We build and run our own small-parts assembly machines, and our workshop pays for every repair. We need a compact pneumatic slide table that moves grippers, suction cups and light tools between two end positions.

1. Volume is 3,000 a year. This is a middle-priced product.
2. Stroke is 20 mm. The slide must stop itself at both ends without metal striking metal.
3. Payload is 4 kg, with its centre of mass over the middle of the top bolt pattern and up to 15 mm above it. It must run at 200 mm/s with 4 kg and at 500 mm/s with 0.5 kg. The tool must not rock.
4. At 5 bar it must deliver at least 180 N outward and 130 N on the return, measured at the table top.
5. Supply is filtered air at 1.5 to 7 bar. Pressure parts must stand a 10.5 bar proof test.
6. Retracted, it must fit within 100 mm long, 65 mm wide and 42 mm high. Mass is at most 750 g.
7. It must fit our existing mountings:
   - Base: two screws on the centreline 39 mm apart, M6 from below or M5 from above, with 5 mm dowels 24 mm beside them, on the port side.
   - Rear face: four M5 on 24 x 11 mm. Nothing may project behind this face.
   - Table top: four M5 on 38 x 24 mm, with a 5 mm dowel midway between the screws of each pair.
   - Front face: two M6 at 24 mm.
8. Both M5 air ports must be on one side, with room for our 4 mm round position switches on the other. The port side must also take our add-on stroke stop, on M5 pairs at 11 mm pitch (fixed part) and 10 mm pitch (moving part).
9. It works indoors at -10 to 60 °C, with dust and fine swarf about.
10. Cylinder seals must be replaceable with hand tools while the unit stays bolted to the machine.

---

**What the payload does to the guide**

The thrust acts low in the unit and the load sits on top, so every push also tips the table. With the rods 11 mm above the base and the table top at 37 mm, a stall at 7 bar gives 281 N x 26 mm = 7.3 N m. The 4 kg weight acts 22.75 mm ahead of the middle of the ball rows and gives 0.9 N m, nose down.

Stopping is worse. The bumpers decelerate the payload with about 400 N, acting 41 mm above the rods. That is 16.5 N m, or about 18 N m with the weight and the table's own inertia. This figure sizes the guide.

**Two small bores under one wide rail**

180 N at 5 bar needs 360 mm² of piston before friction. One bore of that area is 21.4 mm across. With the same walls and the same guide above, the unit would be about 42.4 mm high, over the limit. Two 16 mm bores side by side give 402 mm² in a body 22 mm high, and the unit is 37 mm high. They lie 26 mm apart, which leaves room for mounting screws between them.

For the guide, a plain slide would be cheaper. At full stroke it would overlap its rail by 52.5 mm, so its reactions would act about 35 mm apart. At 5 bar the tipping moment is 201 N x 26 mm = 5.2 N m, or 149 N on each reaction. With a friction coefficient of 0.15 that costs 45 N and leaves 156 N, which is too little. It also needs running play. I choose recirculating balls with a few microns of preload.

**Keeping the balls on a short rail**

The rail is 29 mm wide and 74 mm long, with one raceway in each side. The table wraps over it. Each side has 25 balls of 3 mm, which fill 75 mm of a 77.1 mm circuit.

The loaded row is 31.5 mm long and sits toward the rear of the table. Centred in the table, its front end would stand at 77.25 mm with the slide out, and the rail ends at 75.5 mm. Placed rearward, the balls, covers and wipers all stay on the rail at both ends of travel, including the bumpers' give.

Rail and table are 420 stainless, hardened to 55 HRC and ground. The raceways are gothic arches of 1.6 mm radius, so each ball carries load up, down and sideways. I estimate 35 N m static capacity in pitch or yaw, about twice the worst case. That needs a test. The rear rail screw, taken alone, sees 18 N m / 48.5 mm = 370 N, which is light for an M4.

**Rods that push but do not steer**

Two rods fixed rigidly to the end plate would fight the rail over every error of alignment. Each rod therefore ends in a floating bushing. An 11.5 mm sleeve stands in a 12 mm slot of the plate, with a collar behind and a washer in front. It has at least 0.25 mm of radial play each way and 0.1 mm along the axis.

The rods are 8 mm stainless 303. Their weakest section is the 3.8 mm thread relief. At the outward stop each rod pulls about 220 N, which is 19 MPa there.

**Stopping 4 kg in a millimetre and a half**

Polyurethane rings ahead of the pistons stop the outward stroke. A polyurethane plug in the end plate stops the return against the body. I rate both for 0.11 J. With about 0.3 kg of moving parts, 4 kg at 200 mm/s carries 0.09 J and 0.5 kg at 500 mm/s carries 0.10 J. 4 kg at 500 mm/s would carry 0.54 J, so the machine's throttles must be set to the load.

At an estimated 500 N/mm for the pair, the rings give 1.4 mm at 7 bar and peak at about 715 N. Each rod cover passes half of that to its circlip. The groove's shoulder, 0.4 mm deep round a 17 mm mouth, sees about 16 MPa.

**Air from one side**

Both ports face the same way. A 2.8 mm drilling runs from each port across the near bore and just into the far one, so there are no cross-holes to plug. The rear port extends the slide and the front one retracts it.

The piston seals must pass the front drilling at assembly. A shallow V groove, 17.8 mm in diameter, lifts the drilling's edges out of their way. It also leaves only 1.1 mm of wall under the rail seat. At proof pressure the hoop stress is 1.05 MPa x 8.9 / 1.1 = 8.5 MPa, which is little against the 170 MPa yield strength of 6063-T6.

There are no cables inside. A ring magnet on the far piston works the switches in two slots of the far side.

**Dirt, and a rear face that must stay clear**

A nitrile wiper and a steel scraper stand at each end of the ball circuits. With the slide in, the rear scraper is 1.5 mm inside the mounting face. The plug gives 1.2 mm, so 0.3 mm remains. The scraper's screw heads therefore lie flush.

**Processes for 3,000 a year**

- **Body:** extruded, so the switch slots, flutes and rough bores come with the section. It is then sawn, milled, honed and hard anodised.
- **Table:** investment cast, because its channel, pockets and access holes would waste much steel from solid. Fits, threads and raceways are milled soft, then it is hardened and ground.
- **Rail:** sawn from drawn flat bar, drilled, hardened and ground.
- **End plate:** milled from flat bar, since its slots and holes need only two set-ups.
- **Round parts:** rods, pistons, caps, covers, bushings and service pins are turned.
- **Ball covers, return guides and bumpers:** injection moulded. The ball turns need shapes that cutting cannot reach cheaply.
- **Scrapers and wipers:** laser-cut sheet and compression-moulded rubber.

Balls, magnet, seals, O-rings, circlips, screws, dowels and the check valves for upright units are bought.

**Assembly and repair**

The head caps go in from the rear, then the built-up pistons, rod covers and seal supports from the front, each end held by a circlip. The rail is dowelled and screwed from below. The table is filled with greased balls upside down, held by a dummy rail, and slid on from the front. The end plate and floating bushings come last, with the slide out so that a spanner can hold the rod flats.

For new rod or piston seals, the fitter removes the tooling from the front, then the end plate and collars, and opens the front circlips. The pistons pull out forwards while the body stays bolted down. With the plate off nothing stops the table, so it must be held on the rail or it runs off and sheds its balls. Its load could then fall on the fitter. Each unit must therefore come with a steel service pin, 9 mm thick and 25 mm long, which is not in the model yet. Before any plate or rod screw comes out, the pin goes through one of the table's access holes into the rail, with the air off and the slide in; a tool that covers both holes comes off first. Over the head of an M5 mounting screw the pin still enters the rail by 3 mm, and tape holds it where it could slip out. On an upright unit the check valve keeps air in the cylinders even with the supply off, so next the load is propped and the valve's vent opened, before any screw or circlip comes out. With the plate screws out, plate and rods draw forwards together until a spanner reaches the rod flats. Work on the balls or rail is a bench job.

**Check against the brief**

The model that follows still lacks the head caps that point 10 asks for, the service pin, the check valve for upright units, and the access hole's plug and rod wipers that point 9 needs, and this holds up its release.

1. Volume: the processes suit it. Price: not costed.
2. Stroke 20 mm with soft stops: met by layout. Bumper stiffness, above all from -10 to 60 °C, is to be tested.
3. Payload and speeds: 0.10 J is too close to my estimated 0.11 J rating to count as shown. The rating must be tested, and the bumpers enlarged if it fails. The brief names no service life, so the buyer must be asked for a number of cycles to test to. Guide capacity, preload and the speeds themselves are to be tested.
4. Force: 201 N out and 151 N back in theory. This leaves 21 N for friction each way, to be tested.
5. Proof pressure: met on wall stress, and the 211 N on each cap puts only about 10 MPa on its circlip groove; leakage at 10.5 bar and smooth travel at 1.5 bar are to be tested.
6. Size: met at 90 x 57 x 37 mm. Mass: met; the pieces as drawn come to about 620 g, under the 670 g set in the program and the 750 g allowed.
7. Mountings: screw and dowel patterns met. The 0.3 mm left behind the rear scraper hangs on the plug's stiffness, so the clear rear face is to be tested at 60 °C. The access holes stand 0.5 mm off the base screws with the slide in, which the heads still pass. Screws into the table top may enter 7 mm; 1 mm further they reach the rail.
8. Ports, switches and the stroke stop's M5 pairs at 11 and 10 mm: met. At full stroke its two seats stand 1 mm apart, but the rings give 1.4 mm. The stop must therefore always be set to act within the 20 mm, or its block and bracket can strike. The guide's load with a side stop fitted is to be tested.
9. Dust and temperature: open. The rear access hole lets swarf in between the wipers and needs a removable plug, and the rods need wipers outside their seals. Both points are then to be tested.
10. Seal change in place: met for the seals of rods, pistons and rod covers, given free space in front. The head caps' O-rings come out at the rear, so on a unit bolted by its rear face this is missed. The caps must lose their flanges, gain a thread to pull them by, rest on the rear circlips and come out forwards through the bores. Their seat on the circlips, what then keeps them from sliding forwards, and the O-rings' way past the rear drilling have to be worked out.

I accept one further trade-off: full payload and full speed do not go together. Without air nothing holds the table, and on an upright stroke its load could drop on a hand. A unit for upright use therefore needs a pilot-operated check valve, still to be chosen, for the port that carries the load: the rear one if the slide extends upwards, the front one if it extends downwards. The valve has a vent for repairs, which is opened only once the load is propped.

design.py (build123d, millimetres) builds the pieces and their assembly, and ends with product, the parts list, where each made piece names the folder of its shop programs. Its other words: bodies: what moves as one, the first standing still; joins: how the copies of a body hold; joints: a tree, each at 0 in the pose drawn; flexible: thin and springy; stops: copies that meet at the end of a range; order: each copy with the way it comes from, and how far; show: about six seconds of the product at work; stands: false if it is held, hung or bolted down; mounted: what a wall, door or bench holds; carries: the load of its use; yearly: how many are made in a year; spec: the ratings, loads, sizes and flows of such a product; drives: what moves each axis; tools: tool points with their payload. Part 1 of 2:

FILE: design.py
"""Air slide table: twin bore 16 mm, recirculating ball guide.

X runs along the rods toward the end plate, the ports face -Y, the base lies on Z = 0.
"""

import math

from build123d import *


# ---- Axis
STROKE = 20  # +1/0 as the bumpers give; at 21 the seats of the stroke adjuster's block and bracket meet
EXTENSION = 19.5
BORE_D, BORE_Y, BORE_Z = 16, 13, 11
BALL_Z = 26  # plane of both ball circuits; heights of the guide's pieces count from it
WORK_BAR, MOST_BAR, PROOF_BAR = 5, 7, 10.5
PAYLOAD_KG, TOP_SPEED = 4, 500
# The bumpers are rated for 0.11 J: the host's meter-out throttles are set so that 4 kg arrive at 225 mm/s at most, and 0.5 kg at 500.

# ---- Holes
PITCH = {2: 0.4, 4: 0.7, 5: 0.8, 6: 1.0}  # ISO metric coarse
RUN_OUT = 1.5  # pitches of plain hole under a blind thread
DRILL_POINT = 140
LEAD_IN, EDGE = 0.3, 0.2
RAMP = math.tan(math.radians(30))  # slope of the lead-ins that seals pass
REAM_STOCK, REAM_SHORT = 0.2, 0.5  # a blind reamed hole is drilled so much smaller and deeper
DOWEL_D, DOWEL_L = 3, 8  # ISO 2338
DOWEL_HOLE = DOWEL_L / 2 + 0.5
DOWEL_TIGHT, DOWEL_FREE = DOWEL_D - 0.02, DOWEL_D + 0.02  # pressed into the aluminium, a slip fit in the steel
DOWEL_SLOT_W, DOWEL_SLOT_L = DOWEL_D + 0.05, 4  # the second dowel of a pair stands in a slot, and only clocks the piece
LOCATOR_D, LOCATOR_SLOT, LOCATOR_DEPTH = 5.02, 6, 4.5  # 5 H9, for the user's ISO 2338 dowels
M4_CLEAR, M4_HEAD_D, M4_HEAD_DEPTH = 4.5, 7.5, 5  # for ISO 4762 M4

# ---- Body
BODY_L, BODY_H = 77, 22
PORT_SIDE, SWITCH_SIDE = -29, 28
PORT_BEVEL, SWITCH_BEVEL, FOOT_R = 2, 1.5, 0.5
FLUTE_YS, FLUTE_W, FLUTE_DEPTH = (19, 21, 23), 1.4, 0.7
RELIEF_W, RELIEF_FLOOR, RELIEF_DEPTH = 12, 9, 0.8  # in the base, under each bore
SWITCH_Y, SWITCH_PITCH, SWITCH_D, SWITCH_MOUTH = 25.2, 6, 4.3, 3.4  # slots for 4 mm round switches
SEAT_W, SEAT_Z = 30, 21
MOUTH_D, REAR_MOUTH, REAR_CLIP = 17, 5, 2.8  # depths of the shoulder and of the circlip groove's inner wall
FRONT_MOUTH, FRONT_CLIP = 8.5, 4.3  # the collar stays off this circlip however far the end bumper gives
CLIP_GROOVE_D, CLIP_GROOVE_W = 17.8, 1.1  # groove for DIN 472 17 x 1
PORT_XS = (12, 52)  # M5 x 0.8 air ports: out, in
PORT_DEPTH = 5
PASSAGE_D, PASSAGE_END = 2.8, 6  # from each port across to the far bore
PORT_RELIEF_D, PORT_RELIEF_ANGLE = 17.8, 14  # the piston seals pass the front passage without touching its edges
HONED_D = BORE_D + 0.04  # 16 H9 once the hard coat has taken 0.025
STACK_ZS = (5.5, 16.5)
REAR_YS, REAR_DEPTH = (0, -24), 6
BRACKET_X, BRACKET_W, BRACKET_DEPTH = 68.5, 11, 5  # flat and M5 pair for a stroke adjuster
FLAT_DEPTH = 0.8
MOUNT_XS, MOUNT_DRILL, MOUNT_DEPTH = (18, 57), 5.1, 9  # M6 from below, ending under the air passages, or M5 from above
BASE_LOCATOR_Y = -24
RAIL_SCREW_XS, RAIL_DOWEL_XS = (27, 46, 66), (33, 72)

# ---- Rail
RAIL_X, RAIL_L, RAIL_W = 1.5, 74, 29
RAIL_BOTTOM, RAIL_TOP = SEAT_Z - BALL_Z, 3
RAIL_HOLE_D = 9.5
RAIL_THREAD = 5.2
RAIL_LEAD = 0.5  # at the front end, where the table is slid on

# ---- Ball circuits
BALL_D = 3
BALL_COUNT, BALL_PITCH = 25, 3.03  # each side, graded for a few microns of preload
ROW_Y = 15
# Gothic arches: each flank is an arc that touches the ball at 45 degrees. At 55 HRC the guide bears about 35 N m
# in pitch or yaw; full thrust at the table top asks 8, and the payload on the bumpers 18.
ARCH_R = 1.6
ARCH_SHIFT = (ARCH_R - BALL_D / 2) / math.sqrt(2)
RACE_RELIEF_W, RACE_RELIEF = 1, 1.7  # grease groove between the flanks, from the ball's centre
ROW_START, ROW_END = 8.5, 40  # loaded length, from the table's rear
ROW_L = ROW_END - ROW_START
CROWN, CROWN_L = 0.02, 2.5  # the table's flanks fall away toward each end, so that a ball takes its load gradually
RACE_ENTRY = ((0, LEAD_IN), (LEAD_IN / RAMP, CROWN), (CROWN_L, 0))  # distance from the end, and how far the flanks stand back
TABLE_RACE = [(ROW_START + x, back) for x, back in RACE_ENTRY] + [(ROW_END - x, back) for x, back in reversed(RACE_ENTRY)]
RAIL_RACE = [(0, 0), (RAIL_L - LEAD_IN / RAMP, 0), (RAIL_L, LEAD_IN)]
TURN_R, TURN_D, RETURN_D = 2.25, 3.4, 3.2  # the steel mouths are wider than the turns that meet them
TURN_Y, RETURN_Y = ROW_Y + TURN_R, ROW_Y + 2 * TURN_R

# ---- Table
TABLE_L, TABLE_W, TABLE_BOTTOM, TABLE_TOP = 77, 47, -2.5, 11
TABLE_HOME = 3  # its rear face when the slide is in; the scraper stays 1.5 inside the rear mounting face
BAND_W, LANDS_W, LAND_H = 13, 34.5, 0.3
SHOULDER_Z = TABLE_TOP - LAND_H
TOP_BEVEL, LOW_BEVEL = 2, 1
REAR_BEVEL = 1
CHANNEL_W, CHANNEL_TOP, ROOT_R = 31, 4, 0.5
POCKET_W, POCKET_TOP, POCKET_R, POCKET_L = 44, 5.3, 1.6, 19.5  # for the ball covers
POCKET_XS = (ROW_START - POCKET_L / 2, ROW_END + POCKET_L / 2)  # the rear one runs out of the table
KEYWAY_W, KEYWAY_DEPTH = 4, 1.5  # in each pocket's roof
WORK_XS, WORK_Y = (28, 66), 12  # M5 for the load
ACCESS_D, ACCESS_XS = 10.5, (15.5, 54.5)  # pass the heads of the M5 mounting screws when the slide is in
DOG_X, DOG_W, DOG_PITCH, DOG_Z, DOG_DEPTH = 28.5, 21, 10, 5.5, 5  # flat and M5 pair for the adjuster's block
SCRAPER_SCREW_Y, SCRAPER_SCREW_Z, SCRAPER_THREAD = 8, 7.5, 4.3
COVER_SCREW_Y, COVER_SCREW_Z = 19.7, 1.3
PLATE_SCREW_Y, PLATE_SCREW_Z, PLATE_THREAD = 18.5, 5, 8.2
PLATE_DOWEL_Y, PLATE_DOWEL_Z = 7, 7.4

# ---- Ball cover, return guide, wiper
DRAFT = 0.6
COVER_L, COVER_R, COVER_GAP, RAIL_GAP, NOTCH_R = ROW_START, 1.5, 0.1, 0.25, 0.6
COVER_W, COVER_TOP, COVER_BOTTOM = POCKET_W - 2 * COVER_GAP, POCKET_TOP - COVER_GAP, -3
KEY_W, KEY_H, KEY_X, KEY_L = KEYWAY_W - 0.04, 0.9, 2.5, 3  # centres the turns on the raceways, and leaves room above for its gate's stub
BOSS_D, BOSS_H, PILOT_D, PILOT_DEPTH = 4, 0.85, 1.6, 4.2  # the bosses limit the wiper's squeeze
CORE_Y, CORE_Z, CORE_W, CORE_H, CORE_DEPTH = 16.7, 1, 1.4, 5.6, 2.8
SCOOP_D = BALL_D - 0.4  # lip that lifts the balls out of the rail's raceway
GUIDE_R, GUIDE_BOTTOM, GUIDE_TOP, GUIDE_GAP = 1.75, -2.2, 4, 0.03
PEG_D, PEG_Z, PEG_END, PEG_GRIP = 1.2, 3, 3.4, 0.05  # holds the return guide in its cover
STUB_NOTCH_W, STUB_NOTCH_L = 2, 1.2  # in the cover, over the stub of each return guide's gate
WIPER_T, WIPER_W = 1, 43
LIP_T, LIP_H, WIPE = 0.3, 0.8, 0.05  # a tapered lip, which presses lightly on the rail's top and sides

# ---- Scrapers
SCRAPER_T, SCRAPER_W, SCRAPER_BOTTOM, SCRAPER_TOP, SCRAPER_R, SCRAPER_FOOT_R = 1.5, 45, -2.7, 10.4, 1.2, 0.8
NOTCH_W, NOTCH_TOP = 30.6, 4.1
TOOTH_D = 1.8  # reaches into the raceway
SMALL_D, SMALL_L, SMALL_HEAD_D, SMALL_RIM = 2, 5, 3.8, 0.3  # ISO 7046 M2 x 5
SMALL_CLEAR, SMALL_SINK_D = 2.4, 4.4  # ISO 15065: the heads lie flush
FRONT_T, FRONT_BEND_R, FRONT_W, FRONT_GAP, FRONT_SINK_D = 1, 1, 43.6, 0.4, 3.6
FRONT_NOTCH_TOP = RAIL_TOP + FRONT_GAP
TAB_Y, TAB_W, TAB_L, TAB_R, TAB_RELIEF = 19.3, 4.4, 9.5, 1.2, 1
TAB_HOLE_X, TAB_HOLE_D, TAB_THREAD = 6.5, 2.4, 3.6  # the play lets the cover be pushed home

# ---- End plate; heights count from the rods
PLATE_T, PLATE_BOTTOM = 10, -7.5
PLATE_RISE = BALL_Z - BORE_Z
PLATE_TOP = PLATE_RISE + SHOULDER_Z
FORK_W = 12  # a slot for each floating bushing, open below
FORK_RECESS_W, PLATE_WEB = 15, 5
TOOL_Y, TOOL_Z = 12, 12.5  # M6 for tooling
END_BUMPER_D, END_BUMPER_Z, END_BUMPER_SEAT, END_BUMPER_LEAD = 11, 4.5, 2, 0.5  # 530 N/mm: gives 1.2 at 7 bar and 0.11 J
UNDERCUT_D, UNDERCUT_W, BARB_D, BARB_T = END_BUMPER_D + 1, 1, END_BUMPER_D + 0.8, 0.9  # the bumper's foot snaps into the seat

# ---- Rods and collars
ROD_D, ROD_FLATS, ROD_FLAT_L = 8, 7, 4.2
COLLAR_D, COLLAR_T = 14, 3

# ---- Inside the cylinders and the floating bushings
ROD_PLAY = 0.06  # the rod cover's hard coat takes 0.025 of it
BUMPER_D, BUMPER_BORE, BUMPER_T = 12, 7.1, 8  # 500 N/mm the pair: gives 1.4 at 7 bar and 0.11 J
NECK_D, NECK_L = 7, BUMPER_T + 0.1  # traps the rod bumper
ROD_PILOT_D, ROD_PILOT_PLAY = 6.5, 0.1
STUD_D, STUD_L, STUD_RELIEF_D, STUD_RELIEF_L = 5, 9, 3.8, 1.8
ROD_THREAD = 9.5
PISTON_HOME, PISTON_D, PISTON_LAND, PISTON_L, PISTON_THREAD = 16, 15.85, 8, 12, 8.2
HUB_D, HUB_L, HUB_FLATS = 12, 3.5, 10  # behind the piston, for a spanner
SEAL_ROOT_D, SEAL_GROOVE_Z, SEAL_GROOVE_W = 9, 2.5, 2.5  # for a 16 x 9 x 2.4 piston seal
MAGNET_D, MAGNET_BORE, MAGNET_T = 15, 10, 3
SPIGOT_D = MAGNET_BORE - 0.15
HOLDER_D, HOLDER_WEB, HOLDER_RECESS, HOLDER_BORE = 13.5, 2, 0.85, 5.1  # leaves the brittle magnet unclamped
PLUG_D, FLANGE_D = BORE_D - 0.1, MOUTH_D - 0.1
ORING_BORE, ORING_CORD, ORING_ROOT_D, ORING_GROOVE_W = 13.5, 1.5, 13.6, 2
CAP_PLUG, CAP_GROOVE = 5, 1.6
COVER_GROOVE = 3
CUP_D, CUP_W, CUP_SEAT = 12, 3, 3.2  # for an 8 x 12 x 3 U-cup
SUPPORT_T, SUPPORT_BORE = 2, 8.2
CLIP_T, CLIP_PLAY = 1, 0.1
COLLAR_RECESS, SLEEVE_D, SLEEVE_BORE, FLOAT_PLAY = 0.6, FORK_W - 0.5, 4.2, 0.1
WASHER_D, WASHER_T, WASHER_SINK_D = 14, 4, 8.96  # countersink for ISO 10642 M4

# ---- Places along X with the slide in
PLATE_HOME = TABLE_HOME + TABLE_L
SHOULDER_HOME = PISTON_HOME + PISTON_L + HOLDER_WEB
ROD_L = PLATE_HOME - COLLAR_T + COLLAR_RECESS - SHOULDER_HOME
ROD_COVER_X = SHOULDER_HOME + BUMPER_T + STROKE
SUPPORT_X = BODY_L - FRONT_CLIP - CLIP_PLAY - SUPPORT_T
ROD_COVER_L = SUPPORT_X - ROD_COVER_X
ROD_COVER_PLUG = BODY_L - FRONT_MOUTH - ROD_COVER_X
CAP_FLANGE = REAR_MOUTH - REAR_CLIP - CLIP_PLAY
END_BUMPER_L = END_BUMPER_SEAT + PLATE_HOME - BODY_L

SIDES = (-1, 1)
FORWARD, BACKWARD, DOWN = (0, 90, 0), (0, -90, 0), (180, 0, 0)
LOW = (Align.CENTER, Align.MIN)
BOTTOM = (Align.CENTER, Align.CENTER, Align.MIN)


def turned(outline):
    """The solid that an outline of (diameter, z) corners sweeps about Z."""
    with BuildPart() as solid:
        with BuildSketch(Plane.XZ):
            Polygon(*[(d / 2, z) for d, z in outline], align=None)
        revolve(axis=Axis.Z)
    return solid.part


def point_of(d):
    """Length of a drill's point."""
    return d / 2 / math.tan(math.radians(DRILL_POINT / 2))


def drill_depth(d, depth):
    """Full-diameter depth of the hole for a blind thread."""
    return depth + RUN_OUT * PITCH[d]


def tapped(d, depth, core=None, to=None):
    """A tapped hole down from Z = 0: lead-in, thread, and the tap drill's run-out."""
    core, to, lead = core or d - PITCH[d], to or drill_depth(d, depth), PITCH[d] / 4
    return turned([(0, 0), (d + 2 * lead, 0), (d, -lead), (d, -depth), (core, -depth), (core, -to), (0, -to - point_of(core))])


def plain(d, depth, lead=LEAD_IN):
    """A flat-bottomed hole down from Z = 0, with a lead-in."""
    return turned([(0, 0), (d + 2 * lead, 0), (d, -lead), (d, -depth), (0, -depth)])


def reamed(d, depth):
    """A blind reamed hole down from Z = 0, with the drill's run-out under it."""
    core, to = round(d - REAM_STOCK, 1), depth + REAM_SHORT
    return turned([(0, 0), (d + 2 * LEAD_IN, 0), (d, -LEAD_IN), (d, -depth), (core, -depth), (core, -to), (0, -to - point_of(core))])


def slot(width, length, depth, lead=LEAD_IN, root=0):
    """A slot along X, or a hole if it is no longer than wide, down from Z = 0."""
    with BuildPart() as room:
        for grow, down, taper in [(0, depth, 0)] + [(2 * lead, lead, 45)] * bool(lead):
            with BuildSketch():
                SlotOverall(length + grow, width + grow) if length > width else Circle((width + grow) / 2)
            extrude(amount=-down, taper=taper)
        if root:
            fillet(room.faces().sort_by(Axis.Z)[0].edges(), root)
    return room.part


def dowel_seats():
    """The slot and the hole that take a pair of dowels in hardened steel, down from Z = 0."""
    return slot(DOWEL_SLOT_W, DOWEL_SLOT_L, DOWEL_HOLE), reamed(DOWEL_FREE, DOWEL_HOLE)


def sink(cutter, outward, points):
    """Cuts a hole at each point of a face that looks toward outward."""
    with Locations(*[Plane(origin=p, z_dir=outward).location for p in points]):
        add(cutter, mode=Mode.SUBTRACT)


def mirrored(half):
    """An outline from its +Y half."""
    return half + [(-y, z) for y, z in reversed(half)]


def body_outline():
    return [(PORT_SIDE, 0), (SWITCH_SIDE, 0), (SWITCH_SIDE, BODY_H - SWITCH_BEVEL), (SWITCH_SIDE - SWITCH_BEVEL, BODY_H),
            (PORT_SIDE + PORT_BEVEL, BODY_H), (PORT_SIDE, BODY_H - PORT_BEVEL)]


def body_section():
    """The extruded section, without the bores."""
    with BuildSketch() as section:
        Polygon(*body_outline(), align=None)
        fillet(section.vertices().group_by(Axis.Y)[0], FOOT_R)
        with Locations(*[(s * y, BODY_H) for s in SIDES for y in FLUTE_YS]):
            Polygon((-FLUTE_W / 2, 0), (0, -FLUTE_DEPTH), (FLUTE_W / 2, 0), align=None, mode=Mode.SUBTRACT)
        with Locations(*[(s * BORE_Y, 0) for s in SIDES]):
            Polygon(*mirrored([(RELIEF_W / 2, 0), (RELIEF_FLOOR / 2, RELIEF_DEPTH)]), align=None, mode=Mode.SUBTRACT)
        with Locations(*[(SWITCH_Y, BORE_Z + s * SWITCH_PITCH / 2) for s in SIDES]):
            Circle(SWITCH_D / 2, mode=Mode.SUBTRACT)
            Rectangle(SWITCH_SIDE - SWITCH_Y, SWITCH_MOUTH, align=(Align.MIN, Align.CENTER), mode=Mode.SUBTRACT)
    return section.sketch


def bore_mouth(depth, clip):
    """One end of a bore, down from Z = 0: lead-in, circlip groove, shoulder and seal ramp."""
    margin = clip - CLIP_GROOVE_W
    return turned([(0, 0), (MOUTH_D + 2 * LEAD_IN, 0), (MOUTH_D, -LEAD_IN), (MOUTH_D, -margin), (CLIP_GROOVE_D, -margin),
                   (CLIP_GROOVE_D, -clip), (MOUTH_D, -clip), (MOUTH_D, -depth), (BORE_D + 2 * LEAD_IN, -depth),
                   (BORE_D, -depth - LEAD_IN / RAMP), (0, -depth - LEAD_IN / RAMP)])


def port_relief():
    """The room of a shallow V groove round a bore, about Z = 0."""
    half = (PORT_RELIEF_D - BORE_D) / 2 / math.tan(math.radians(PORT_RELIEF_ANGLE))
    return turned([(0, -half), (BORE_D, -half), (PORT_RELIEF_D, 0), (BORE_D, half), (0, half)])


def make_body():
    with BuildPart() as body:
        with BuildSketch(Plane.YZ):
            Polygon(*body_outline(), align=None)
        extrude(amount=BODY_L)
        chamfer(body.edges().filter_by(Axis.X, reverse=True), LEAD_IN)
        with BuildSketch(Plane.YZ):
            add(body_section())
            with Locations(*[(s * BORE_Y, BORE_Z) for s in SIDES]):
                Circle(HONED_D / 2, mode=Mode.SUBTRACT)
            with Locations((0, SEAT_Z)):
                Rectangle(SEAT_W, BODY_H - SEAT_Z, align=LOW, mode=Mode.SUBTRACT)
        extrude(amount=BODY_L, mode=Mode.INTERSECT)
        sink(bore_mouth(REAR_MOUTH, REAR_CLIP), (-1, 0, 0), [(0, s * BORE_Y, BORE_Z) for s in SIDES])
        sink(bore_mouth(FRONT_MOUTH, FRONT_CLIP), (1, 0, 0), [(BODY_L, s * BORE_Y, BORE_Z) for s in SIDES])
        sink(tapped(5, REAR_DEPTH), (-1, 0, 0), [(0, y, z) for y in REAR_YS for z in STACK_ZS])
        # Port side
        ports = [(x, PORT_SIDE, BORE_Z) for x in PORT_XS]
        sink(tapped(5, PORT_DEPTH), (0, -1, 0), ports)
        sink(plain(PASSAGE_D, PASSAGE_END - PORT_SIDE), (0, -1, 0), ports)
        sink(port_relief(), (1, 0, 0), [(PORT_XS[1], s * BORE_Y, BORE_Z) for s in SIDES])
        with Locations((BRACKET_X, PORT_SIDE, 0)):
            Box(BRACKET_W, 2 * FLAT_DEPTH, BODY_H, align=BOTTOM, mode=Mode.SUBTRACT)
        sink(tapped(5, BRACKET_DEPTH), (0, -1, 0), [(BRACKET_X, PORT_SIDE + FLAT_DEPTH, z) for z in STACK_ZS])
        # Base and rail seat
        sink(tapped(6, MOUNT_DEPTH, MOUNT_DRILL, BODY_H), (0, 0, -1), [(x, 0, 0) for x in MOUNT_XS])
        sink(plain(M4_HEAD_D, M4_HEAD_DEPTH), (0, 0, -1), [(x, 0, 0) for x in RAIL_SCREW_XS])
        sink(plain(M4_CLEAR, BODY_H), (0, 0, -1), [(x, 0, 0) for x in RAIL_SCREW_XS])
        for x, length in zip(MOUNT_XS, (LOCATOR_SLOT, LOCATOR_D)):
            with Locations(Location((x, BASE_LOCATOR_Y, 0), DOWN)):
                add(slot(LOCATOR_D, length, LOCATOR_DEPTH), mode=Mode.SUBTRACT)
        sink(reamed(DOWEL_TIGHT, DOWEL_L / 2), (0, 0, 1), [(x, 0, SEAT_Z) for x in RAIL_DOWEL_XS])
    return body.part


def raceway(run, toward):
    """The room of a gothic arch round a row of balls on the X axis, with its flanks toward +Y or -Y."""
    flank = turned([(0, run[0][0]), *[(2 * (ARCH_R + back), x) for x, back in run], (0, run[-1][0])])
    with BuildPart() as room:
        for s, mode in zip(SIDES, (Mode.ADD, Mode.INTERSECT)):
            with Locations(Location((0, -toward * ARCH_SHIFT, s * ARCH_SHIFT), FORWARD)):
                add(flank, mode=mode)
    return room.part


def rail_ramps():
    """The rail's block, down from Z = 0, with the rear edges broken and the front ones eased for the wipers."""
    with BuildPart() as block:
        Box(RAIL_L, RAIL_W, RAIL_TOP - RAIL_BOTTOM, align=(Align.CENTER, Align.CENTER, Align.MAX))
        for end, edge in ((0, EDGE), (-1, RAIL_LEAD)):
            chamfer(block.faces().sort_by(Axis.X)[end].edges().sort_by(Axis.Z)[1:], edge)
    return block.part


def make_rail():
    with BuildPart() as rail:
        with BuildSketch(Plane.YZ) as section:
            with Locations((0, RAIL_BOTTOM)):
                Rectangle(RAIL_W, RAIL_TOP - RAIL_BOTTOM, align=LOW)
            chamfer(section.vertices(), EDGE)
        extrude(amount=RAIL_L)
        with Locations((RAIL_L / 2, 0, RAIL_TOP)):
            add(rail_ramps(), mode=Mode.INTERSECT)
        with BuildSketch(Plane.YZ):
            with Locations(*[(s * ROW_Y, 0) for s in SIDES]):
                SlotOverall(2 * RACE_RELIEF, RACE_RELIEF_W)
        extrude(amount=RAIL_L, mode=Mode.SUBTRACT)
        for s in SIDES:
            with Locations((0, s * ROW_Y, 0)):
                add(raceway(RAIL_RACE, -s), mode=Mode.SUBTRACT)
        sink(plain(RAIL_HOLE_D, RAIL_TOP - RAIL_BOTTOM, EDGE), (0, 0, 1), [(x - RAIL_X, 0, RAIL_TOP) for x in MOUNT_XS])
        sink(tapped(4, RAIL_THREAD), (0, 0, -1), [(x - RAIL_X, 0, RAIL_BOTTOM) for x in RAIL_SCREW_XS])
        for x, room in zip(RAIL_DOWEL_XS, dowel_seats()):
            with Locations(Location((x - RAIL_X, 0, RAIL_BOTTOM), DOWN)):
                add(room, mode=Mode.SUBTRACT)
    return rail.part


def pocket(stock=0):
    """The room for a ball cover, about its middle."""
    with BuildPart() as room:
        with BuildSketch():
            RectangleRounded(POCKET_L - 2 * stock, POCKET_W - 2 * stock, POCKET_R)
        extrude(amount=POCKET_TOP - stock, both=True)
        fillet(room.faces().sort_by(Axis.Z)[-1].edges(), ROOT_R)
    return room.part


def return_hole():
    """The room of a return hole about its middle, with a lead-in at each mouth that also clears the pocket's corner."""
    end, mouth = ROW_L / 2, RETURN_D + 2 * (LEAD_IN + COVER_GAP)
    half = [(RETURN_D, end - LEAD_IN), (mouth, end + COVER_GAP), (mouth, end + POCKET_R), (0, end + POCKET_R)]
    return turned(half + [(d, -z) for d, z in reversed(half)])


def table_section():
    """The inverted U, with its bevels and the two raised lands."""
    side = TABLE_W / 2
    with BuildSketch() as section:
        Polygon(*mirrored([(side - LOW_BEVEL, TABLE_BOTTOM), (side, TABLE_BOTTOM + LOW_BEVEL), (side, SHOULDER_Z - TOP_BEVEL),
                           (side - TOP_BEVEL, SHOULDER_Z), (LANDS_W / 2, SHOULDER_Z), (LANDS_W / 2, TABLE_TOP), (BAND_W / 2, TABLE_TOP),
                           (BAND_W / 2, SHOULDER_Z)]), align=None)
        RectangleRounded(CHANNEL_W, 2 * CHANNEL_TOP, ROOT_R, mode=Mode.SUBTRACT)
    return section.sketch


def make_table():
    side = TABLE_W / 2
    with BuildPart() as table:
        with BuildSketch(Plane.YZ):
            add(table_section())
        extrude(amount=TABLE_L)
        with BuildSketch():
            for s in SIDES:
                Polygon((0, s * side), (0, s * (side - REAR_BEVEL)), (REAR_BEVEL / RAMP, s * side), align=None)
        extrude(amount=TABLE_TOP, both=True, mode=Mode.SUBTRACT)
        # The two cover pockets, and between them the raceways and return holes
        with Locations(*[(x, 0, 0) for x in POCKET_XS]):
            add(pocket(), mode=Mode.SUBTRACT)
        with Locations(*[Location((x, 0, CHANNEL_TOP), DOWN) for x in (ROW_START - KEY_X, ROW_END + KEY_X)]):
            add(slot(KEYWAY_W, KEYWAY_W + KEY_L, POCKET_TOP + KEYWAY_DEPTH - CHANNEL_TOP, 0, ROOT_R), mode=Mode.SUBTRACT)
        with BuildSketch(Plane.YZ.offset(ROW_START)):
            with Locations(*[(s * ROW_Y, 0) for s in SIDES]):
                Rectangle(2 * RACE_RELIEF, RACE_RELIEF_W)
        extrude(amount=ROW_L, mode=Mode.SUBTRACT)
        for s in SIDES:
            with Locations((0, s * ROW_Y, 0)):
                add(raceway(TABLE_RACE, s), mode=Mode.SUBTRACT)
        sink(return_hole(), (-1, 0, 0), [(ROW_START + ROW_L / 2, s * RETURN_Y, 0) for s in SIDES])
        sink(tapped(2, TAB_THREAD), (0, 0, -1), [(ROW_END + COVER_L + TAB_HOLE_X, s * TAB_Y, POCKET_TOP) for s in SIDES])
        # Top
        sink(tapped(5, TABLE_TOP - CHANNEL_TOP), (0, 0, 1), [(x, s * WORK_Y, TABLE_TOP) for x in WORK_XS for s in SIDES])
        sink(plain(ACCESS_D, TABLE_TOP, EDGE), (0, 0, 1), [(x, 0, SHOULDER_Z) for x in ACCESS_XS])
        for x, length in zip(WORK_XS, (LOCATOR_SLOT, LOCATOR_D)):
            with Locations((x, 0, SHOULDER_Z)):
                add(slot(LOCATOR_D, length, LOCATOR_DEPTH, root=ROOT_R), mode=Mode.SUBTRACT)
        # Side and ends
        with Locations((DOG_X, -side, 0)):
            Box(DOG_W, 2 * FLAT_DEPTH, 2 * TABLE_TOP, mode=Mode.SUBTRACT)
        sink(tapped(5, DOG_DEPTH), (0, -1, 0), [(DOG_X + s * DOG_PITCH / 2, FLAT_DEPTH - side, DOG_Z) for s in SIDES])
        sink(tapped(SMALL_D, SCRAPER_THREAD), (-1, 0, 0), [(0, s * SCRAPER_SCREW_Y, SCRAPER_SCREW_Z) for s in SIDES])
        sink(tapped(4, PLATE_THREAD), (1, 0, 0), [(TABLE_L, s * PLATE_SCREW_Y, PLATE_SCREW_Z) for s in SIDES])
        for s, room in zip(SIDES, dowel_seats()):
            with Locations(Plane.YZ.offset(TABLE_L)):
                with Locations((s * PLATE_DOWEL_Y, PLATE_DOWEL_Z)):
                    add(room, mode=Mode.SUBTRACT)
    return table.part


def plate_outline():
    side = TABLE_W / 2
    return mirrored([(side, PLATE_BOTTOM), (side, PLATE_TOP - TOP_BEVEL), (side - TOP_BEVEL, PLATE_TOP)])


def make_end_plate():
    screws = [(PLATE_T, s * PLATE_SCREW_Y, PLATE_RISE + PLATE_SCREW_Z) for s in SIDES]
    with BuildPart() as plate:
        with BuildSketch(Plane.YZ):
            Polygon(*plate_outline(), align=None)
        extrude(amount=PLATE_T)
        chamfer(plate.faces().sort_by(Axis.X)[-1].edges(), LEAD_IN)
        with Locations(*[Location((PLATE_T, s * BORE_Y, PLATE_BOTTOM), FORWARD) for s in SIDES]):
            add(slot(FORK_W, FORK_W - 2 * PLATE_BOTTOM, PLATE_T, 0), mode=Mode.SUBTRACT)
            add(slot(FORK_RECESS_W, FORK_RECESS_W - 2 * PLATE_BOTTOM, PLATE_T - PLATE_WEB), mode=Mode.SUBTRACT)
        sink(plain(M4_HEAD_D, M4_HEAD_DEPTH), (1, 0, 0), screws)
        sink(plain(M4_CLEAR, PLATE_T), (1, 0, 0), screws)
        sink(tapped(6, PLATE_T), (1, 0, 0), [(PLATE_T, s * TOOL_Y, TOOL_Z) for s in SIDES])
        sink(plain(END_BUMPER_D, END_BUMPER_SEAT, END_BUMPER_LEAD), (-1, 0, 0), [(0, 0, END_BUMPER_Z)])
        sink(Cylinder(UNDERCUT_D / 2, UNDERCUT_W, align=BOTTOM, mode=Mode.PRIVATE), (-1, 0, 0), [(END_BUMPER_SEAT, 0, END_BUMPER_Z)])
        sink(reamed(DOWEL_TIGHT, DOWEL_L / 2), (-1, 0, 0), [(0, s * PLATE_DOWEL_Y, PLATE_RISE + PLATE_DOWEL_Z) for s in SIDES])
    return plate.part


def straddle(width, bottom, top, corner, notch_w, notch_top, tooth_d, root=0, foot=0):
    """An outline that straddles the rail, with a tooth in each raceway."""
    with BuildSketch() as section:
        with Locations((0, bottom)):
            Rectangle(width, top - bottom, align=LOW)
        fillet(section.vertices().group_by(Axis.Y)[-1], corner)
        with Locations((0, bottom)):
            Rectangle(notch_w, notch_top - bottom, align=LOW, mode=Mode.SUBTRACT)
        if root:
            fillet(section.vertices().group_by(Axis.Y)[1], root)
        if foot:
            fillet(section.vertices().group_by(Axis.Y)[0], foot)
        with Locations(*[(s * ROW_Y, 0) for s in SIDES]):
            Circle(tooth_d / 2)
    return section.sketch


def cover_section(x):
    """The ball cover's outline at x from its face, with the draft taken off."""
    less = x * math.tan(math.radians(DRAFT))
    return straddle(COVER_W - 2 * less, COVER_BOTTOM + less, COVER_TOP - less, COVER_R - less,
                    RAIL_W + 2 * (RAIL_GAP + less), RAIL_TOP + RAIL_GAP + less, SCOOP_D - 2 * less, NOTCH_R + less)


def ball_turn():
    """The room of one ball turn and of its return guide and peg, about Z."""
    with BuildPart() as room:
        with BuildSketch(Plane.XZ):
            with Locations((0, GUIDE_BOTTOM - GUIDE_GAP)):
                Rectangle(GUIDE_R + GUIDE_GAP, GUIDE_TOP - GUIDE_BOTTOM + 2 * GUIDE_GAP, align=(Align.MIN, Align.MIN))
            with Locations((TURN_R, 0)):
                Circle(TURN_D / 2)
        revolve(axis=Axis.Z)
        with BuildSketch(Plane.YZ):
            with Locations((0, PEG_Z)):
                Circle(PEG_D / 2)
        extrude(amount=PEG_END + EDGE)
    return room.part


def make_ball_cover():
    back = COVER_L - BOSS_H
    screws = [(s * COVER_SCREW_Y, COVER_SCREW_Z) for s in SIDES]
    with BuildPart() as cover:
        for x in (0, back):
            with BuildSketch(Plane.YZ.offset(x)):
                add(cover_section(x))
        loft(ruled=True)
        with Locations((POCKET_L / 2, 0, 0)):
            add(pocket(), mode=Mode.INTERSECT)
        with BuildSketch(Plane.YZ.offset(KEY_X)) as key:
            with Locations((0, CHANNEL_TOP)):
                Rectangle(KEY_W, POCKET_TOP + KEY_H - CHANNEL_TOP, align=LOW)
            chamfer(key.vertices().group_by(Axis.Y)[-1], LEAD_IN)
        extrude(amount=KEY_L / 2, both=True)
        with BuildSketch(Plane.YZ.offset(back)):
            with Locations(*[(s * CORE_Y, CORE_Z) for s in SIDES]):
                SlotOverall(CORE_H, CORE_W, rotation=90)
        extrude(amount=-CORE_DEPTH, taper=DRAFT, mode=Mode.SUBTRACT)
        with BuildSketch(Plane.YZ.offset(back)):
            with Locations(*screws):
                Circle(BOSS_D / 2)
        extrude(amount=BOSS_H)
        with BuildSketch(Plane.YZ.offset(COVER_L)):
            with Locations(*screws):
                Circle(PILOT_D / 2)
        extrude(amount=-PILOT_DEPTH, mode=Mode.SUBTRACT)
        with Locations(*[(0, s * TURN_Y, 0) for s in SIDES]):
            add(ball_turn(), mode=Mode.SUBTRACT)
        with BuildSketch(Plane.YZ):
            with Locations(*[(s * TURN_Y, GUIDE_TOP) for s in SIDES]):
                Rectangle(STUB_NOTCH_W, POCKET_TOP - GUIDE_TOP, align=LOW)
        extrude(amount=STUB_NOTCH_L, mode=Mode.SUBTRACT)
    return cover.part


def make_return_guide():
    with BuildPart() as guide:
        with BuildSketch(Plane.YZ):
            with Locations((0, GUIDE_BOTTOM)):
                Rectangle(GUIDE_R, GUIDE_TOP - GUIDE_BOTTOM, align=(Align.MIN, Align.MIN))
            with Locations((TURN_R, 0)):
                Circle(TURN_D / 2, mode=Mode.SUBTRACT)
        revolve(axis=Axis((0, 0, 0), (0, 0, -1)), revolution_arc=180)
        with BuildSketch(Plane.YZ):
            with Locations((0, PEG_Z)):
                Circle((PEG_D + PEG_GRIP) / 2)
        extrude(amount=PEG_END)
        chamfer(guide.faces().sort_by(Axis.X)[-1].edges(), EDGE)
    return guide.part


def wiper_section(gap):
    """The wiper's outline where it stands gap off the rail. The lip's tip only fills the raceways."""
    return straddle(WIPER_W, COVER_BOTTOM, COVER_TOP, COVER_R, RAIL_W + 2 * gap, RAIL_TOP + gap, BALL_D - 2 * (gap + WIPE))


def make_wiper():
    flank = (WIPER_T - LIP_T) / 2
    with BuildPart() as wiper:
        for x, gap in ((0, LIP_H), (flank, -WIPE), (flank + LIP_T, -WIPE), (WIPER_T, LIP_H)):
            with BuildSketch(Plane.YZ.offset(x)):
                add(wiper_section(gap))
        loft(ruled=True)
        with BuildSketch(Plane.YZ):
            with Locations(*[(s * (COVER_SCREW_Y + BOSS_D / 2), COVER_SCREW_Z) for s in SIDES]):
                SlotCenterToCenter(BOSS_D, BOSS_D)
        extrude(amount=WIPER_T, mode=Mode.SUBTRACT)
    return wiper.part


def rear_scraper_outline():
    return straddle(SCRAPER_W, SCRAPER_BOTTOM, SCRAPER_TOP, SCRAPER_R, NOTCH_W, NOTCH_TOP, TOOTH_D, foot=SCRAPER_FOOT_R)


def rear_scraper_holes():
    return [(s * y, z) for s in SIDES for y, z in ((SCRAPER_SCREW_Y, SCRAPER_SCREW_Z), (COVER_SCREW_Y, COVER_SCREW_Z))]


def make_rear_scraper():
    with BuildPart() as scraper:
        with BuildSketch(Plane.YZ):
            add(rear_scraper_outline())
        extrude(amount=SCRAPER_T)
        with Locations(Plane.YZ.offset(SCRAPER_T)):
            with Locations(*rear_scraper_holes()):
                CounterSinkHole(SMALL_CLEAR / 2, SMALL_SINK_D / 2, counter_sink_angle=90)
    return scraper.part


BEND_Z = POCKET_TOP - FRONT_T - FRONT_BEND_R  # where the front scraper's tabs leave its face


def front_scraper_face():
    """The upright part of the front scraper, with a relief beside each tab."""
    with BuildSketch() as face:
        add(straddle(FRONT_W, TABLE_BOTTOM, COVER_TOP, TAB_R, RAIL_W + 2 * FRONT_GAP, FRONT_NOTCH_TOP, TOOTH_D))
        with Locations(*[(s * TAB_Y, BEND_Z) for s in SIDES]):
            Rectangle(TAB_W + TAB_RELIEF, POCKET_TOP, align=LOW, mode=Mode.SUBTRACT)
        with Locations(*[(s * (TAB_Y - (TAB_W + TAB_RELIEF) / 2), BEND_Z + POCKET_TOP / 2 - TAB_RELIEF) for s in SIDES]):
            SlotOverall(POCKET_TOP, TAB_RELIEF, rotation=90, mode=Mode.SUBTRACT)
    return face.sketch


def make_front_scraper():
    root = FRONT_T + FRONT_BEND_R
    with BuildPart() as scraper:
        with BuildSketch(Plane.YZ):
            add(front_scraper_face())
        extrude(amount=FRONT_T)
        with Locations(Plane.YZ.offset(FRONT_T)):
            with Locations(*[(s * COVER_SCREW_Y, COVER_SCREW_Z) for s in SIDES]):
                CounterSinkHole(SMALL_CLEAR / 2, FRONT_SINK_D / 2, counter_sink_angle=90)
        with BuildSketch(Plane.XY.offset(BEND_Z)):
            with Locations(*[(FRONT_T / 2, s * TAB_Y) for s in SIDES]):
                Rectangle(FRONT_T, TAB_W)
        revolve(axis=Axis((root, 0, BEND_Z), (0, 1, 0)), revolution_arc=90)
        with BuildSketch(Plane.XY.offset(POCKET_TOP)) as tabs:
            with Locations(*[(root, s * TAB_Y) for s in SIDES]):
                Rectangle(TAB_L - root, TAB_W, align=(Align.MIN, Align.CENTER))
            fillet(tabs.vertices().group_by(Axis.X)[-1], TAB_R)
            with Locations(*[(TAB_HOLE_X, s * TAB_Y) for s in SIDES]):
                Circle(TAB_HOLE_D / 2, mode=Mode.SUBTRACT)
        extrude(amount=-FRONT_T)
    return scraper.part


def ring(outer, inner, low, high, edge=LEAD_IN):
    """Outline of a ring with its outer edges broken."""
    return [(inner, low), (outer - 2 * edge, low), (outer, low + edge), (outer, high - edge), (outer - 2 * edge, high), (inner, high)]


def groove(root, start, width):
    """The room of a seal groove."""
    return turned([(root, start), (2 * root, start), (2 * root, start + width), (root, start + width)])


def make_rod():
    d, pilot, lead, collar = ROD_D - ROD_PLAY, ROD_PILOT_D - ROD_PILOT_PLAY, PITCH[STUD_D] * 0.75, ROD_L - COLLAR_RECESS
    with BuildPart() as rod:
        add(turned([(0, -STUD_L), (STUD_D - 2 * lead, -STUD_L), (STUD_D, lead - STUD_L), (STUD_D, 0), (NECK_D - 2 * EDGE, 0), (NECK_D, EDGE),
                    (NECK_D, NECK_L), (d - 2 * EDGE, NECK_L), (d, NECK_L + EDGE),
                    (d, collar - (d - pilot) / 2 / RAMP), (pilot, collar), (pilot, ROD_L), (0, ROD_L)]))
        add(groove(STUD_RELIEF_D, -STUD_RELIEF_L, STUD_RELIEF_L), mode=Mode.SUBTRACT)
        sink(tapped(4, ROD_THREAD), (0, 0, 1), [(0, 0, ROD_L)])
        with Locations(*[(0, s * (ROD_FLATS + ROD_D) / 2, collar - ROD_FLAT_L) for s in SIDES]):
            Box(ROD_D, ROD_D, ROD_D, align=BOTTOM, mode=Mode.SUBTRACT)
    return rod.part


def make_piston():
    with BuildPart() as piston:
        add(turned(ring(PISTON_D, 0, 0, PISTON_LAND)))
        add(turned([(0, PISTON_LAND), (SPIGOT_D, PISTON_LAND), (SPIGOT_D, PISTON_L - LEAD_IN), (SPIGOT_D - 2 * LEAD_IN, PISTON_L), (0, PISTON_L)]))
        add(turned([(0, -HUB_L), (HUB_D - 2 * LEAD_IN, -HUB_L), (HUB_D, LEAD_IN - HUB_L), (HUB_D, 0), (0, 0)]))
        with Locations(*[(0, s * (HUB_FLATS + HUB_D) / 2, -HUB_L) for s in SIDES]):
            Box(HUB_D, HUB_D, HUB_L, align=BOTTOM, mode=Mode.SUBTRACT)
        add(groove(SEAL_ROOT_D, SEAL_GROOVE_Z, SEAL_GROOVE_W), mode=Mode.SUBTRACT)
        sink(tapped(STUD_D, PISTON_THREAD), (0, 0, 1), [(0, 0, PISTON_L)])
    return piston.part


def make_magnet_holder():
    with BuildPart() as holder:
        add(turned(ring(HOLDER_D, HOLDER_BORE, -HOLDER_WEB, HOLDER_RECESS)))
        sink(plain(MAGNET_BORE, HOLDER_RECESS, EDGE), (0, 0, 1), [(0, 0, HOLDER_RECESS)])
    return holder.part


def plug_outline(bore, flange, length):
    """A flange from Z = 0 and the plug that enters the bore, with its lead-in."""
    return [(bore, 0), (FLANGE_D - 2 * LEAD_IN, 0), (FLANGE_D, LEAD_IN), (FLANGE_D, flange), (PLUG_D, flange),
            (PLUG_D, length - LEAD_IN / RAMP), (PLUG_D - 2 * LEAD_IN, length), (bore, length)]


def make_head_cap():
    with BuildPart() as cap:
        add(turned(plug_outline(0, CAP_FLANGE, CAP_FLANGE + CAP_PLUG)))
        add(groove(ORING_ROOT_D, CAP_FLANGE + CAP_GROOVE, ORING_GROOVE_W), mode=Mode.SUBTRACT)
    return cap.part


def make_rod_cover():
    flange = ROD_COVER_L - ROD_COVER_PLUG
    with BuildPart() as cover:
        add(turned(plug_outline(0, flange, ROD_COVER_L)))
        add(groove(ORING_ROOT_D, flange + COVER_GROOVE, ORING_GROOVE_W), mode=Mode.SUBTRACT)
        sink(plain(ROD_D, ROD_COVER_L), (0, 0, 1), [(0, 0, ROD_COVER_L)])
        sink(plain(CUP_D, CUP_SEAT), (0, 0, -1), [(0, 0, 0)])
    return cover.part


def make_seal_support():
    with BuildPart() as support:
        add(turned(ring(FLANGE_D, 0, 0, SUPPORT_T)))
        sink(plain(SUPPORT_BORE, SUPPORT_T), (0, 0, 1), [(0, 0, SUPPORT_T)])
    return support.part


def make_floating_collar():
    sleeve = PLATE_WEB + FLOAT_PLAY
    with BuildPart() as collar:
        add(turned(ring(COLLAR_D, SLEEVE_BORE, -COLLAR_T, 0, EDGE)))
        add(turned([(SLEEVE_BORE, 0), (SLEEVE_D, 0), (SLEEVE_D, sleeve - LEAD_IN), (SLEEVE_D - 2 * LEAD_IN, sleeve), (SLEEVE_BORE, sleeve)]))
        sink(plain(ROD_PILOT_D, COLLAR_RECESS, EDGE), (0, 0, -1), [(0, 0, -COLLAR_T)])
    return collar.part


def make_floating_washer():
    with BuildPart() as washer:
        add(turned(ring(WASHER_D, 0, 0, WASHER_T, EDGE)))
        with Locations((0, 0, WASHER_T)):
            CounterSinkHole(SLEEVE_BORE / 2, WASHER_SINK_D / 2, counter_sink_angle=90)
    return washer.part


def make_rod_bumper():
    with BuildPart() as bumper:
        with BuildSketch():
            Circle(BUMPER_D / 2)
            Circle(BUMPER_BORE / 2, mode=Mode.SUBTRACT)
        extrude(amount=BUMPER_T, taper=DRAFT)
        fillet(bumper.faces().sort_by(Axis.Z)[-1].edges(), 0.5)
    return bumper.part


def make_end_bumper():
    with BuildPart() as bumper:
        with BuildSketch():
            Circle(END_BUMPER_D / 2)
        extrude(amount=END_BUMPER_L, taper=DRAFT)
        fillet(bumper.faces().sort_by(Axis.Z)[-1].edges(), 1)
        with BuildSketch():
            Circle(BARB_D / 2)
        extrude(amount=BARB_T, taper=DRAFT)
    return bumper.part


# ---- Bought parts
def make_ball():
    with BuildPart() as ball:
        Sphere(BALL_D / 2)
    return ball.part


def make_magnet():
    return turned(ring(MAGNET_D, MAGNET_BORE, 0, MAGNET_T, EDGE))


def make_o_ring():
    with BuildPart() as o_ring:
        Torus((ORING_BORE + ORING_CORD) / 2, ORING_CORD / 2)
    return o_ring.part


def make_piston_seal():
    foot_w, foot_h, crown_w, height = 2.4, 0.9, 1.4, 4
    with BuildPart() as seal:
        with BuildSketch(Plane.XZ):
            with Locations((SEAL_ROOT_D / 2, 0)):
                Rectangle(foot_h, foot_w, align=(Align.MIN, Align.CENTER))
                SlotOverall(height, crown_w, align=(Align.MIN, Align.CENTER))
        revolve(axis=Axis.Z)
    return seal.part


def make_rod_seal():
    """Its heel stands on Z = 0 and its lips point up."""
    heel, flare, lip = CUP_W / 2, 0.5, 1.2
    return turned([(ROD_D, 0), (CUP_D, 0), (CUP_D, heel), (CUP_D + flare, CUP_W), (CUP_D + flare - lip, CUP_W), ((ROD_D + CUP_D) / 2, heel),
                   (ROD_D - flare + lip, CUP_W), (ROD_D - flare, CUP_W), (ROD_D, heel)])


def make_circlip():
    """DIN 472 17 x 1 as fitted, its gap toward +X."""
    inner_r, shift, gap, eye_r, eye_angle, lug_r, eye_d = 7, 0.4, 2.4, 6.8, 27, 1.9, 1.7
    eyes = [(eye_r * math.cos(math.radians(eye_angle)), s * eye_r * math.sin(math.radians(eye_angle))) for s in SIDES]
    with BuildPart() as clip:
        with BuildSketch():
            Circle(CLIP_GROOVE_D / 2)
            with Locations((shift, 0)):
                Circle(inner_r, mode=Mode.SUBTRACT)
            with Locations(*eyes):
                Circle(lug_r)
                Circle(eye_d / 2, mode=Mode.SUBTRACT)
            Rectangle(CLIP_GROOVE_D, gap, align=(Align.MIN, Align.CENTER), mode=Mode.SUBTRACT)
        extrude(amount=CLIP_T)
    return clip.part


def make_dowel():
    return turned(ring(DOWEL_D, 0, 0, DOWEL_L))


def screw(d, length, head, top, socket=None):
    """A screw with the head's outline given, and a hexagon socket or a cross recess in its top."""
    tip = 0.12 * d
    with BuildPart() as part:
        add(turned([(0, -length), (d - 2 * tip, -length), (d, tip - length), *head, (0, top)]))
        if socket:
            with BuildSketch(Plane.XY.offset(top)):
                RegularPolygon(socket / 2, 6, major_radius=False)
            extrude(amount=-0.45 * d, mode=Mode.SUBTRACT)
        else:
            with BuildSketch(Plane.XY.offset(top)):
                Rectangle(1.1 * d, 0.25 * d)
                Rectangle(0.25 * d, 1.1 * d)
            extrude(amount=-0.3 * d, mode=Mode.SUBTRACT)
    return part.part


def make_cap_screw(length):
    return screw(4, length, [(4, 0), (7, 0), (7, 3.6), (6.3, 4)], 4, socket=3)


def make_sunk_screw(d, length, head_d, socket=None, rim=0):
    """The cone ends at Z = 0, and the length takes in the whole head."""
    return screw(d, length - rim, [(d, (d - head_d) / 2), (head_d, 0), *([(head_d, rim)] if rim else [])], rim, socket)


def make_pan_screw(d, length, head_d, head_h):
    return screw(d, length, [(d, 0), (head_d, 0), (head_d, 0.45 * head_h), (0.6 * head_d, head_h)], head_h)


# ---- Places as drawn
TABLE_X, PLATE_X = TABLE_HOME + EXTENSION, PLATE_HOME + EXTENSION
PISTON_X, SHOULDER_X = PISTON_HOME + EXTENSION, SHOULDER_HOME + EXTENSION
WASHER_X = PLATE_X + PLATE_WEB + FLOAT_PLAY
REAR_END = Location((TABLE_X + ROW_START, 0, BALL_Z), (0, 0, 180))
FRONT_END = Location((TABLE_X + ROW_END, 0, BALL_Z))
REAR_HEADS = COVER_L + SCRAPER_T + (SMALL_HEAD_D - SMALL_SINK_D) / 2
FRONT_HEADS = COVER_L + FRONT_T + (SMALL_HEAD_D - FRONT_SINK_D) / 2
ROW_BALLS = ROW_L / BALL_PITCH  # ball pitches in a straight
TURN_BALLS = BALL_COUNT / 2 - ROW_BALLS  # and in a turn


def in_bores(x, facing=FORWARD):
    """A place on each cylinder axis, the port side first."""
    return [Location((x, s * BORE_Y, BORE_Z), facing) for s in SIDES]


def on_circuit(n, side):
    """The centre of a ball n pitches on: forward along the raceway, round the front turn, and back."""
    half, n = divmod(n % BALL_COUNT, BALL_COUNT / 2)
    angle = math.pi * max(n - ROW_BALLS, 0) / TURN_BALLS
    along = min(n, ROW_BALLS) * BALL_PITCH - ROW_L / 2 + TURN_R * math.sin(angle)
    way = -1 if half else 1
    return Vector(TABLE_X + ROW_START + ROW_L / 2 + way * along, side * (TURN_Y - way * TURN_R * math.cos(angle)), BALL_Z)

if __name__ == "__main__":
    ball, ball_cover, return_guide, wiper = make_ball(), make_ball_cover(), make_return_guide(), make_wiper()
    head_cap, rod_cover, seal_support = make_head_cap(), make_rod_cover(), make_seal_support()
    piston, magnet_holder, rod, rod_bumper = make_piston(), make_magnet_holder(), make_rod(), make_rod_bumper()
    collar, washer = make_floating_collar(), make_floating_washer()
    o_ring, piston_seal, rod_seal, circlip, dowel = make_o_ring(), make_piston_seal(), make_rod_seal(), make_circlip(), make_dowel()
    rail_screw, plate_screw, rod_screw = make_cap_screw(20), make_cap_screw(12), make_sunk_screw(4, 20, WASHER_SINK_D, 2.5)
    small_screw, tab_screw = make_sunk_screw(SMALL_D, SMALL_L, SMALL_HEAD_D, rim=SMALL_RIM), make_pan_screw(2, 4, 4, 1.6)
    ends = (REAR_END, FRONT_END)
    assembly = Compound(children=[
        Location() * make_body(),  # Body-1
        Location((RAIL_X, 0, BALL_Z)) * make_rail(),  # Rail-1
        *[Location((x, 0, SEAT_Z - DOWEL_L / 2)) * dowel for x in RAIL_DOWEL_XS],  # Rail dowel
        *[Location((x, 0, M4_HEAD_DEPTH), DOWN) * rail_screw for x in RAIL_SCREW_XS],  # Rail screw
        *[place * head_cap for place in in_bores(REAR_MOUTH - CAP_FLANGE)],  # Head cap
        *[place * rod_cover for place in in_bores(SUPPORT_X, BACKWARD)],  # Rod cover
        *[place * o_ring for place in in_bores(REAR_MOUTH + CAP_GROOVE + ORING_GROOVE_W / 2)],  # O-ring
        *[place * o_ring for place in in_bores(BODY_L - FRONT_MOUTH - COVER_GROOVE - ORING_GROOVE_W / 2)],  # O-ring
        *[place * rod_seal for place in in_bores(SUPPORT_X, BACKWARD)],  # Rod seal
        *[place * seal_support for place in in_bores(SUPPORT_X + SUPPORT_T, BACKWARD)],  # Seal support
        *[place * circlip for place in in_bores(REAR_CLIP - CLIP_T) + in_bores(BODY_L - FRONT_CLIP)],  # Circlip
        *[place * piston for place in in_bores(PISTON_X)],  # Piston
        *[place * piston_seal for place in in_bores(PISTON_X + SEAL_GROOVE_Z + SEAL_GROOVE_W / 2)],  # Piston seal
        in_bores(PISTON_X + PISTON_LAND)[1] * make_magnet(),  # Magnet-1
        *[place * magnet_holder for place in in_bores(PISTON_X + PISTON_L, BACKWARD)],  # Magnet holder
        *[place * rod for place in in_bores(SHOULDER_X)],  # Rod
        *[place * rod_bumper for place in in_bores(SHOULDER_X)],  # Rod bumper
        *[place * collar for place in in_bores(PLATE_X)],  # Floating collar
        *[place * washer for place in in_bores(WASHER_X)],  # Floating washer
        *[place * rod_screw for place in in_bores(WASHER_X + WASHER_T)],  # Rod screw
        Location((TABLE_X, 0, BALL_Z)) * make_table(),  # Table-1
        *[Location(on_circuit(n, s)) * ball for s in SIDES for n in range(BALL_COUNT)],  # Ball
        *[end * ball_cover for end in ends],  # Ball cover
        *[end * Location((0, s * TURN_Y, 0)) * return_guide for end in ends for s in SIDES],  # Return guide
        *[end * Location((COVER_L - WIPER_T, 0, 0)) * wiper for end in ends],  # Wiper
        REAR_END * Location((COVER_L, 0, 0)) * make_rear_scraper(),  # Rear scraper-1
        FRONT_END * Location((COVER_L, 0, 0)) * make_front_scraper(),  # Front scraper-1
        *[REAR_END * Location((REAR_HEADS, s * SCRAPER_SCREW_Y, SCRAPER_SCREW_Z), FORWARD) * small_screw for s in SIDES],  # Scraper screw
        *[REAR_END * Location((REAR_HEADS, s * COVER_SCREW_Y, COVER_SCREW_Z), FORWARD) * small_screw for s in SIDES],  # Rear cover screw
        *[FRONT_END * Location((FRONT_HEADS, s * COVER_SCREW_Y, COVER_SCREW_Z), FORWARD) * small_screw for s in SIDES],  # Front cover screw
        *[FRONT_END * Location((COVER_L + TAB_HOLE_X, s * TAB_Y, POCKET_TOP - FRONT_T), DOWN) * tab_screw for s in SIDES],  # Tab screw
        Location((PLATE_X, 0, BORE_Z)) * make_end_plate(),  # End plate-1
        Location((PLATE_X + END_BUMPER_SEAT, 0, BORE_Z + END_BUMPER_Z), BACKWARD) * make_end_bumper(),  # End bumper-1
        *[Location((PLATE_X - DOWEL_L / 2, s * PLATE_DOWEL_Y, BALL_Z + PLATE_DOWEL_Z), FORWARD) * dowel for s in SIDES],  # Plate dowel
        *[Location((PLATE_X + PLATE_T - M4_HEAD_DEPTH, s * PLATE_SCREW_Y, BALL_Z + PLATE_SCREW_Z), FORWARD) * plate_screw for s in SIDES],  # Plate screw
    ])


def copies(name, *numbers):
    return [f"{name}-{n}" for n in numbers or (1, 2)]


def made(name, material, finish, **more):
    return {name: {"folder": name.lower().replace(" ", "_"), "material": material, "finish": finish, **more}}


def thread(male, d, start, end, pitch=None):
    return [{"male": male, "d": d, "pitch": pitch or PITCH[d], "from": [0, 0, start], "to": [0, 0, end]}]


def put(names, way, travel):
    return {"put": names, "from": way, "travel": travel}


def ball_pair(n):
    return copies("Ball", n + 1, n + 1 + BALL_COUNT)


def fed_ball(n, side):
    """A ball is laid into the open raceway, and pushed round the rear turn and on along the return hole to its place."""
    steps = 6
    bends = [half * BALL_COUNT / 2 + ROW_BALLS + TURN_BALLS * k / steps for half in (0, 1) for k in range(steps + 1)]
    route = [on_circuit(m, side) for m in (n, *(m for m in bends if m > n), BALL_COUNT + 1)]
    return {"put": [ball_pair(n)[side > 0]], "path": [list(b - a) for a, b in zip(route, route[1:])] + [[0, -side * BALL_D, 0], [0, 0, -10]]}


def laid_ball(n, side):
    return {"put": [ball_pair(n)[side > 0]], "path": [[0, -side * BALL_D, 0], [0, 0, -10]]}


def cover_group(end, n, outward):
    """Ball cover number n with its return guides, wiper and scraper."""
    return {"group": f"{end.lower()} cover", "steps": [
        {"put": [f"Ball cover-{n}"]},
        put(copies("Return guide", 2 * n - 1, 2 * n), [-v for v in outward], 6),
        put([f"Wiper-{n}"], outward, 5),
        put([f"{end} scraper-1"], outward, 5),
        put(copies(f"{end} cover screw"), outward, 20)]}


def piston_group(n):
    """Piston and rod number n, built up before they go into the bore."""
    return {"group": f"piston {n}", "steps": [
        {"put": [f"Piston-{n}"]},
        *([put(["Magnet-1"], FRONT, 10)] if n == 2 else []),
        put([f"Magnet holder-{n}"], FRONT, 10),
        put([f"Rod bumper-{n}"], FRONT, 10),
        put([f"Rod-{n}"], FRONT, 15),
        put([f"Piston seal-{n}"], REAR, 10)]}


FRONT, REAR, ABOVE, BELOW = [1, 0, 0], [-1, 0, 0], [0, 0, 1], [0, 0, -1]
PISTON_AREA = 2 * math.pi * BORE_D ** 2 / 4
THRUST, MOST_THRUST = (round(PISTON_AREA * bar / 10) for bar in (WORK_BAR, MOST_BAR))
IN, OUT = -EXTENSION, STROKE - EXTENSION
ANODISED = "#eeeef2 anodised aluminium"
SMALL_SCREW = {"material": "stainless steel 304", "finish": "stainless steel", "grams": 0.15}
SMALL_THREAD = (True, SMALL_D, (SMALL_D - SMALL_HEAD_D) / 2, SMALL_RIM - SMALL_L)
LOAD_POINT = [TABLE_X + sum(WORK_XS) / 2, 0, BALL_Z + TABLE_TOP]

product = {
    "name": "Air slide table, twin bore 16 x 20",
    "yearly": 3000,
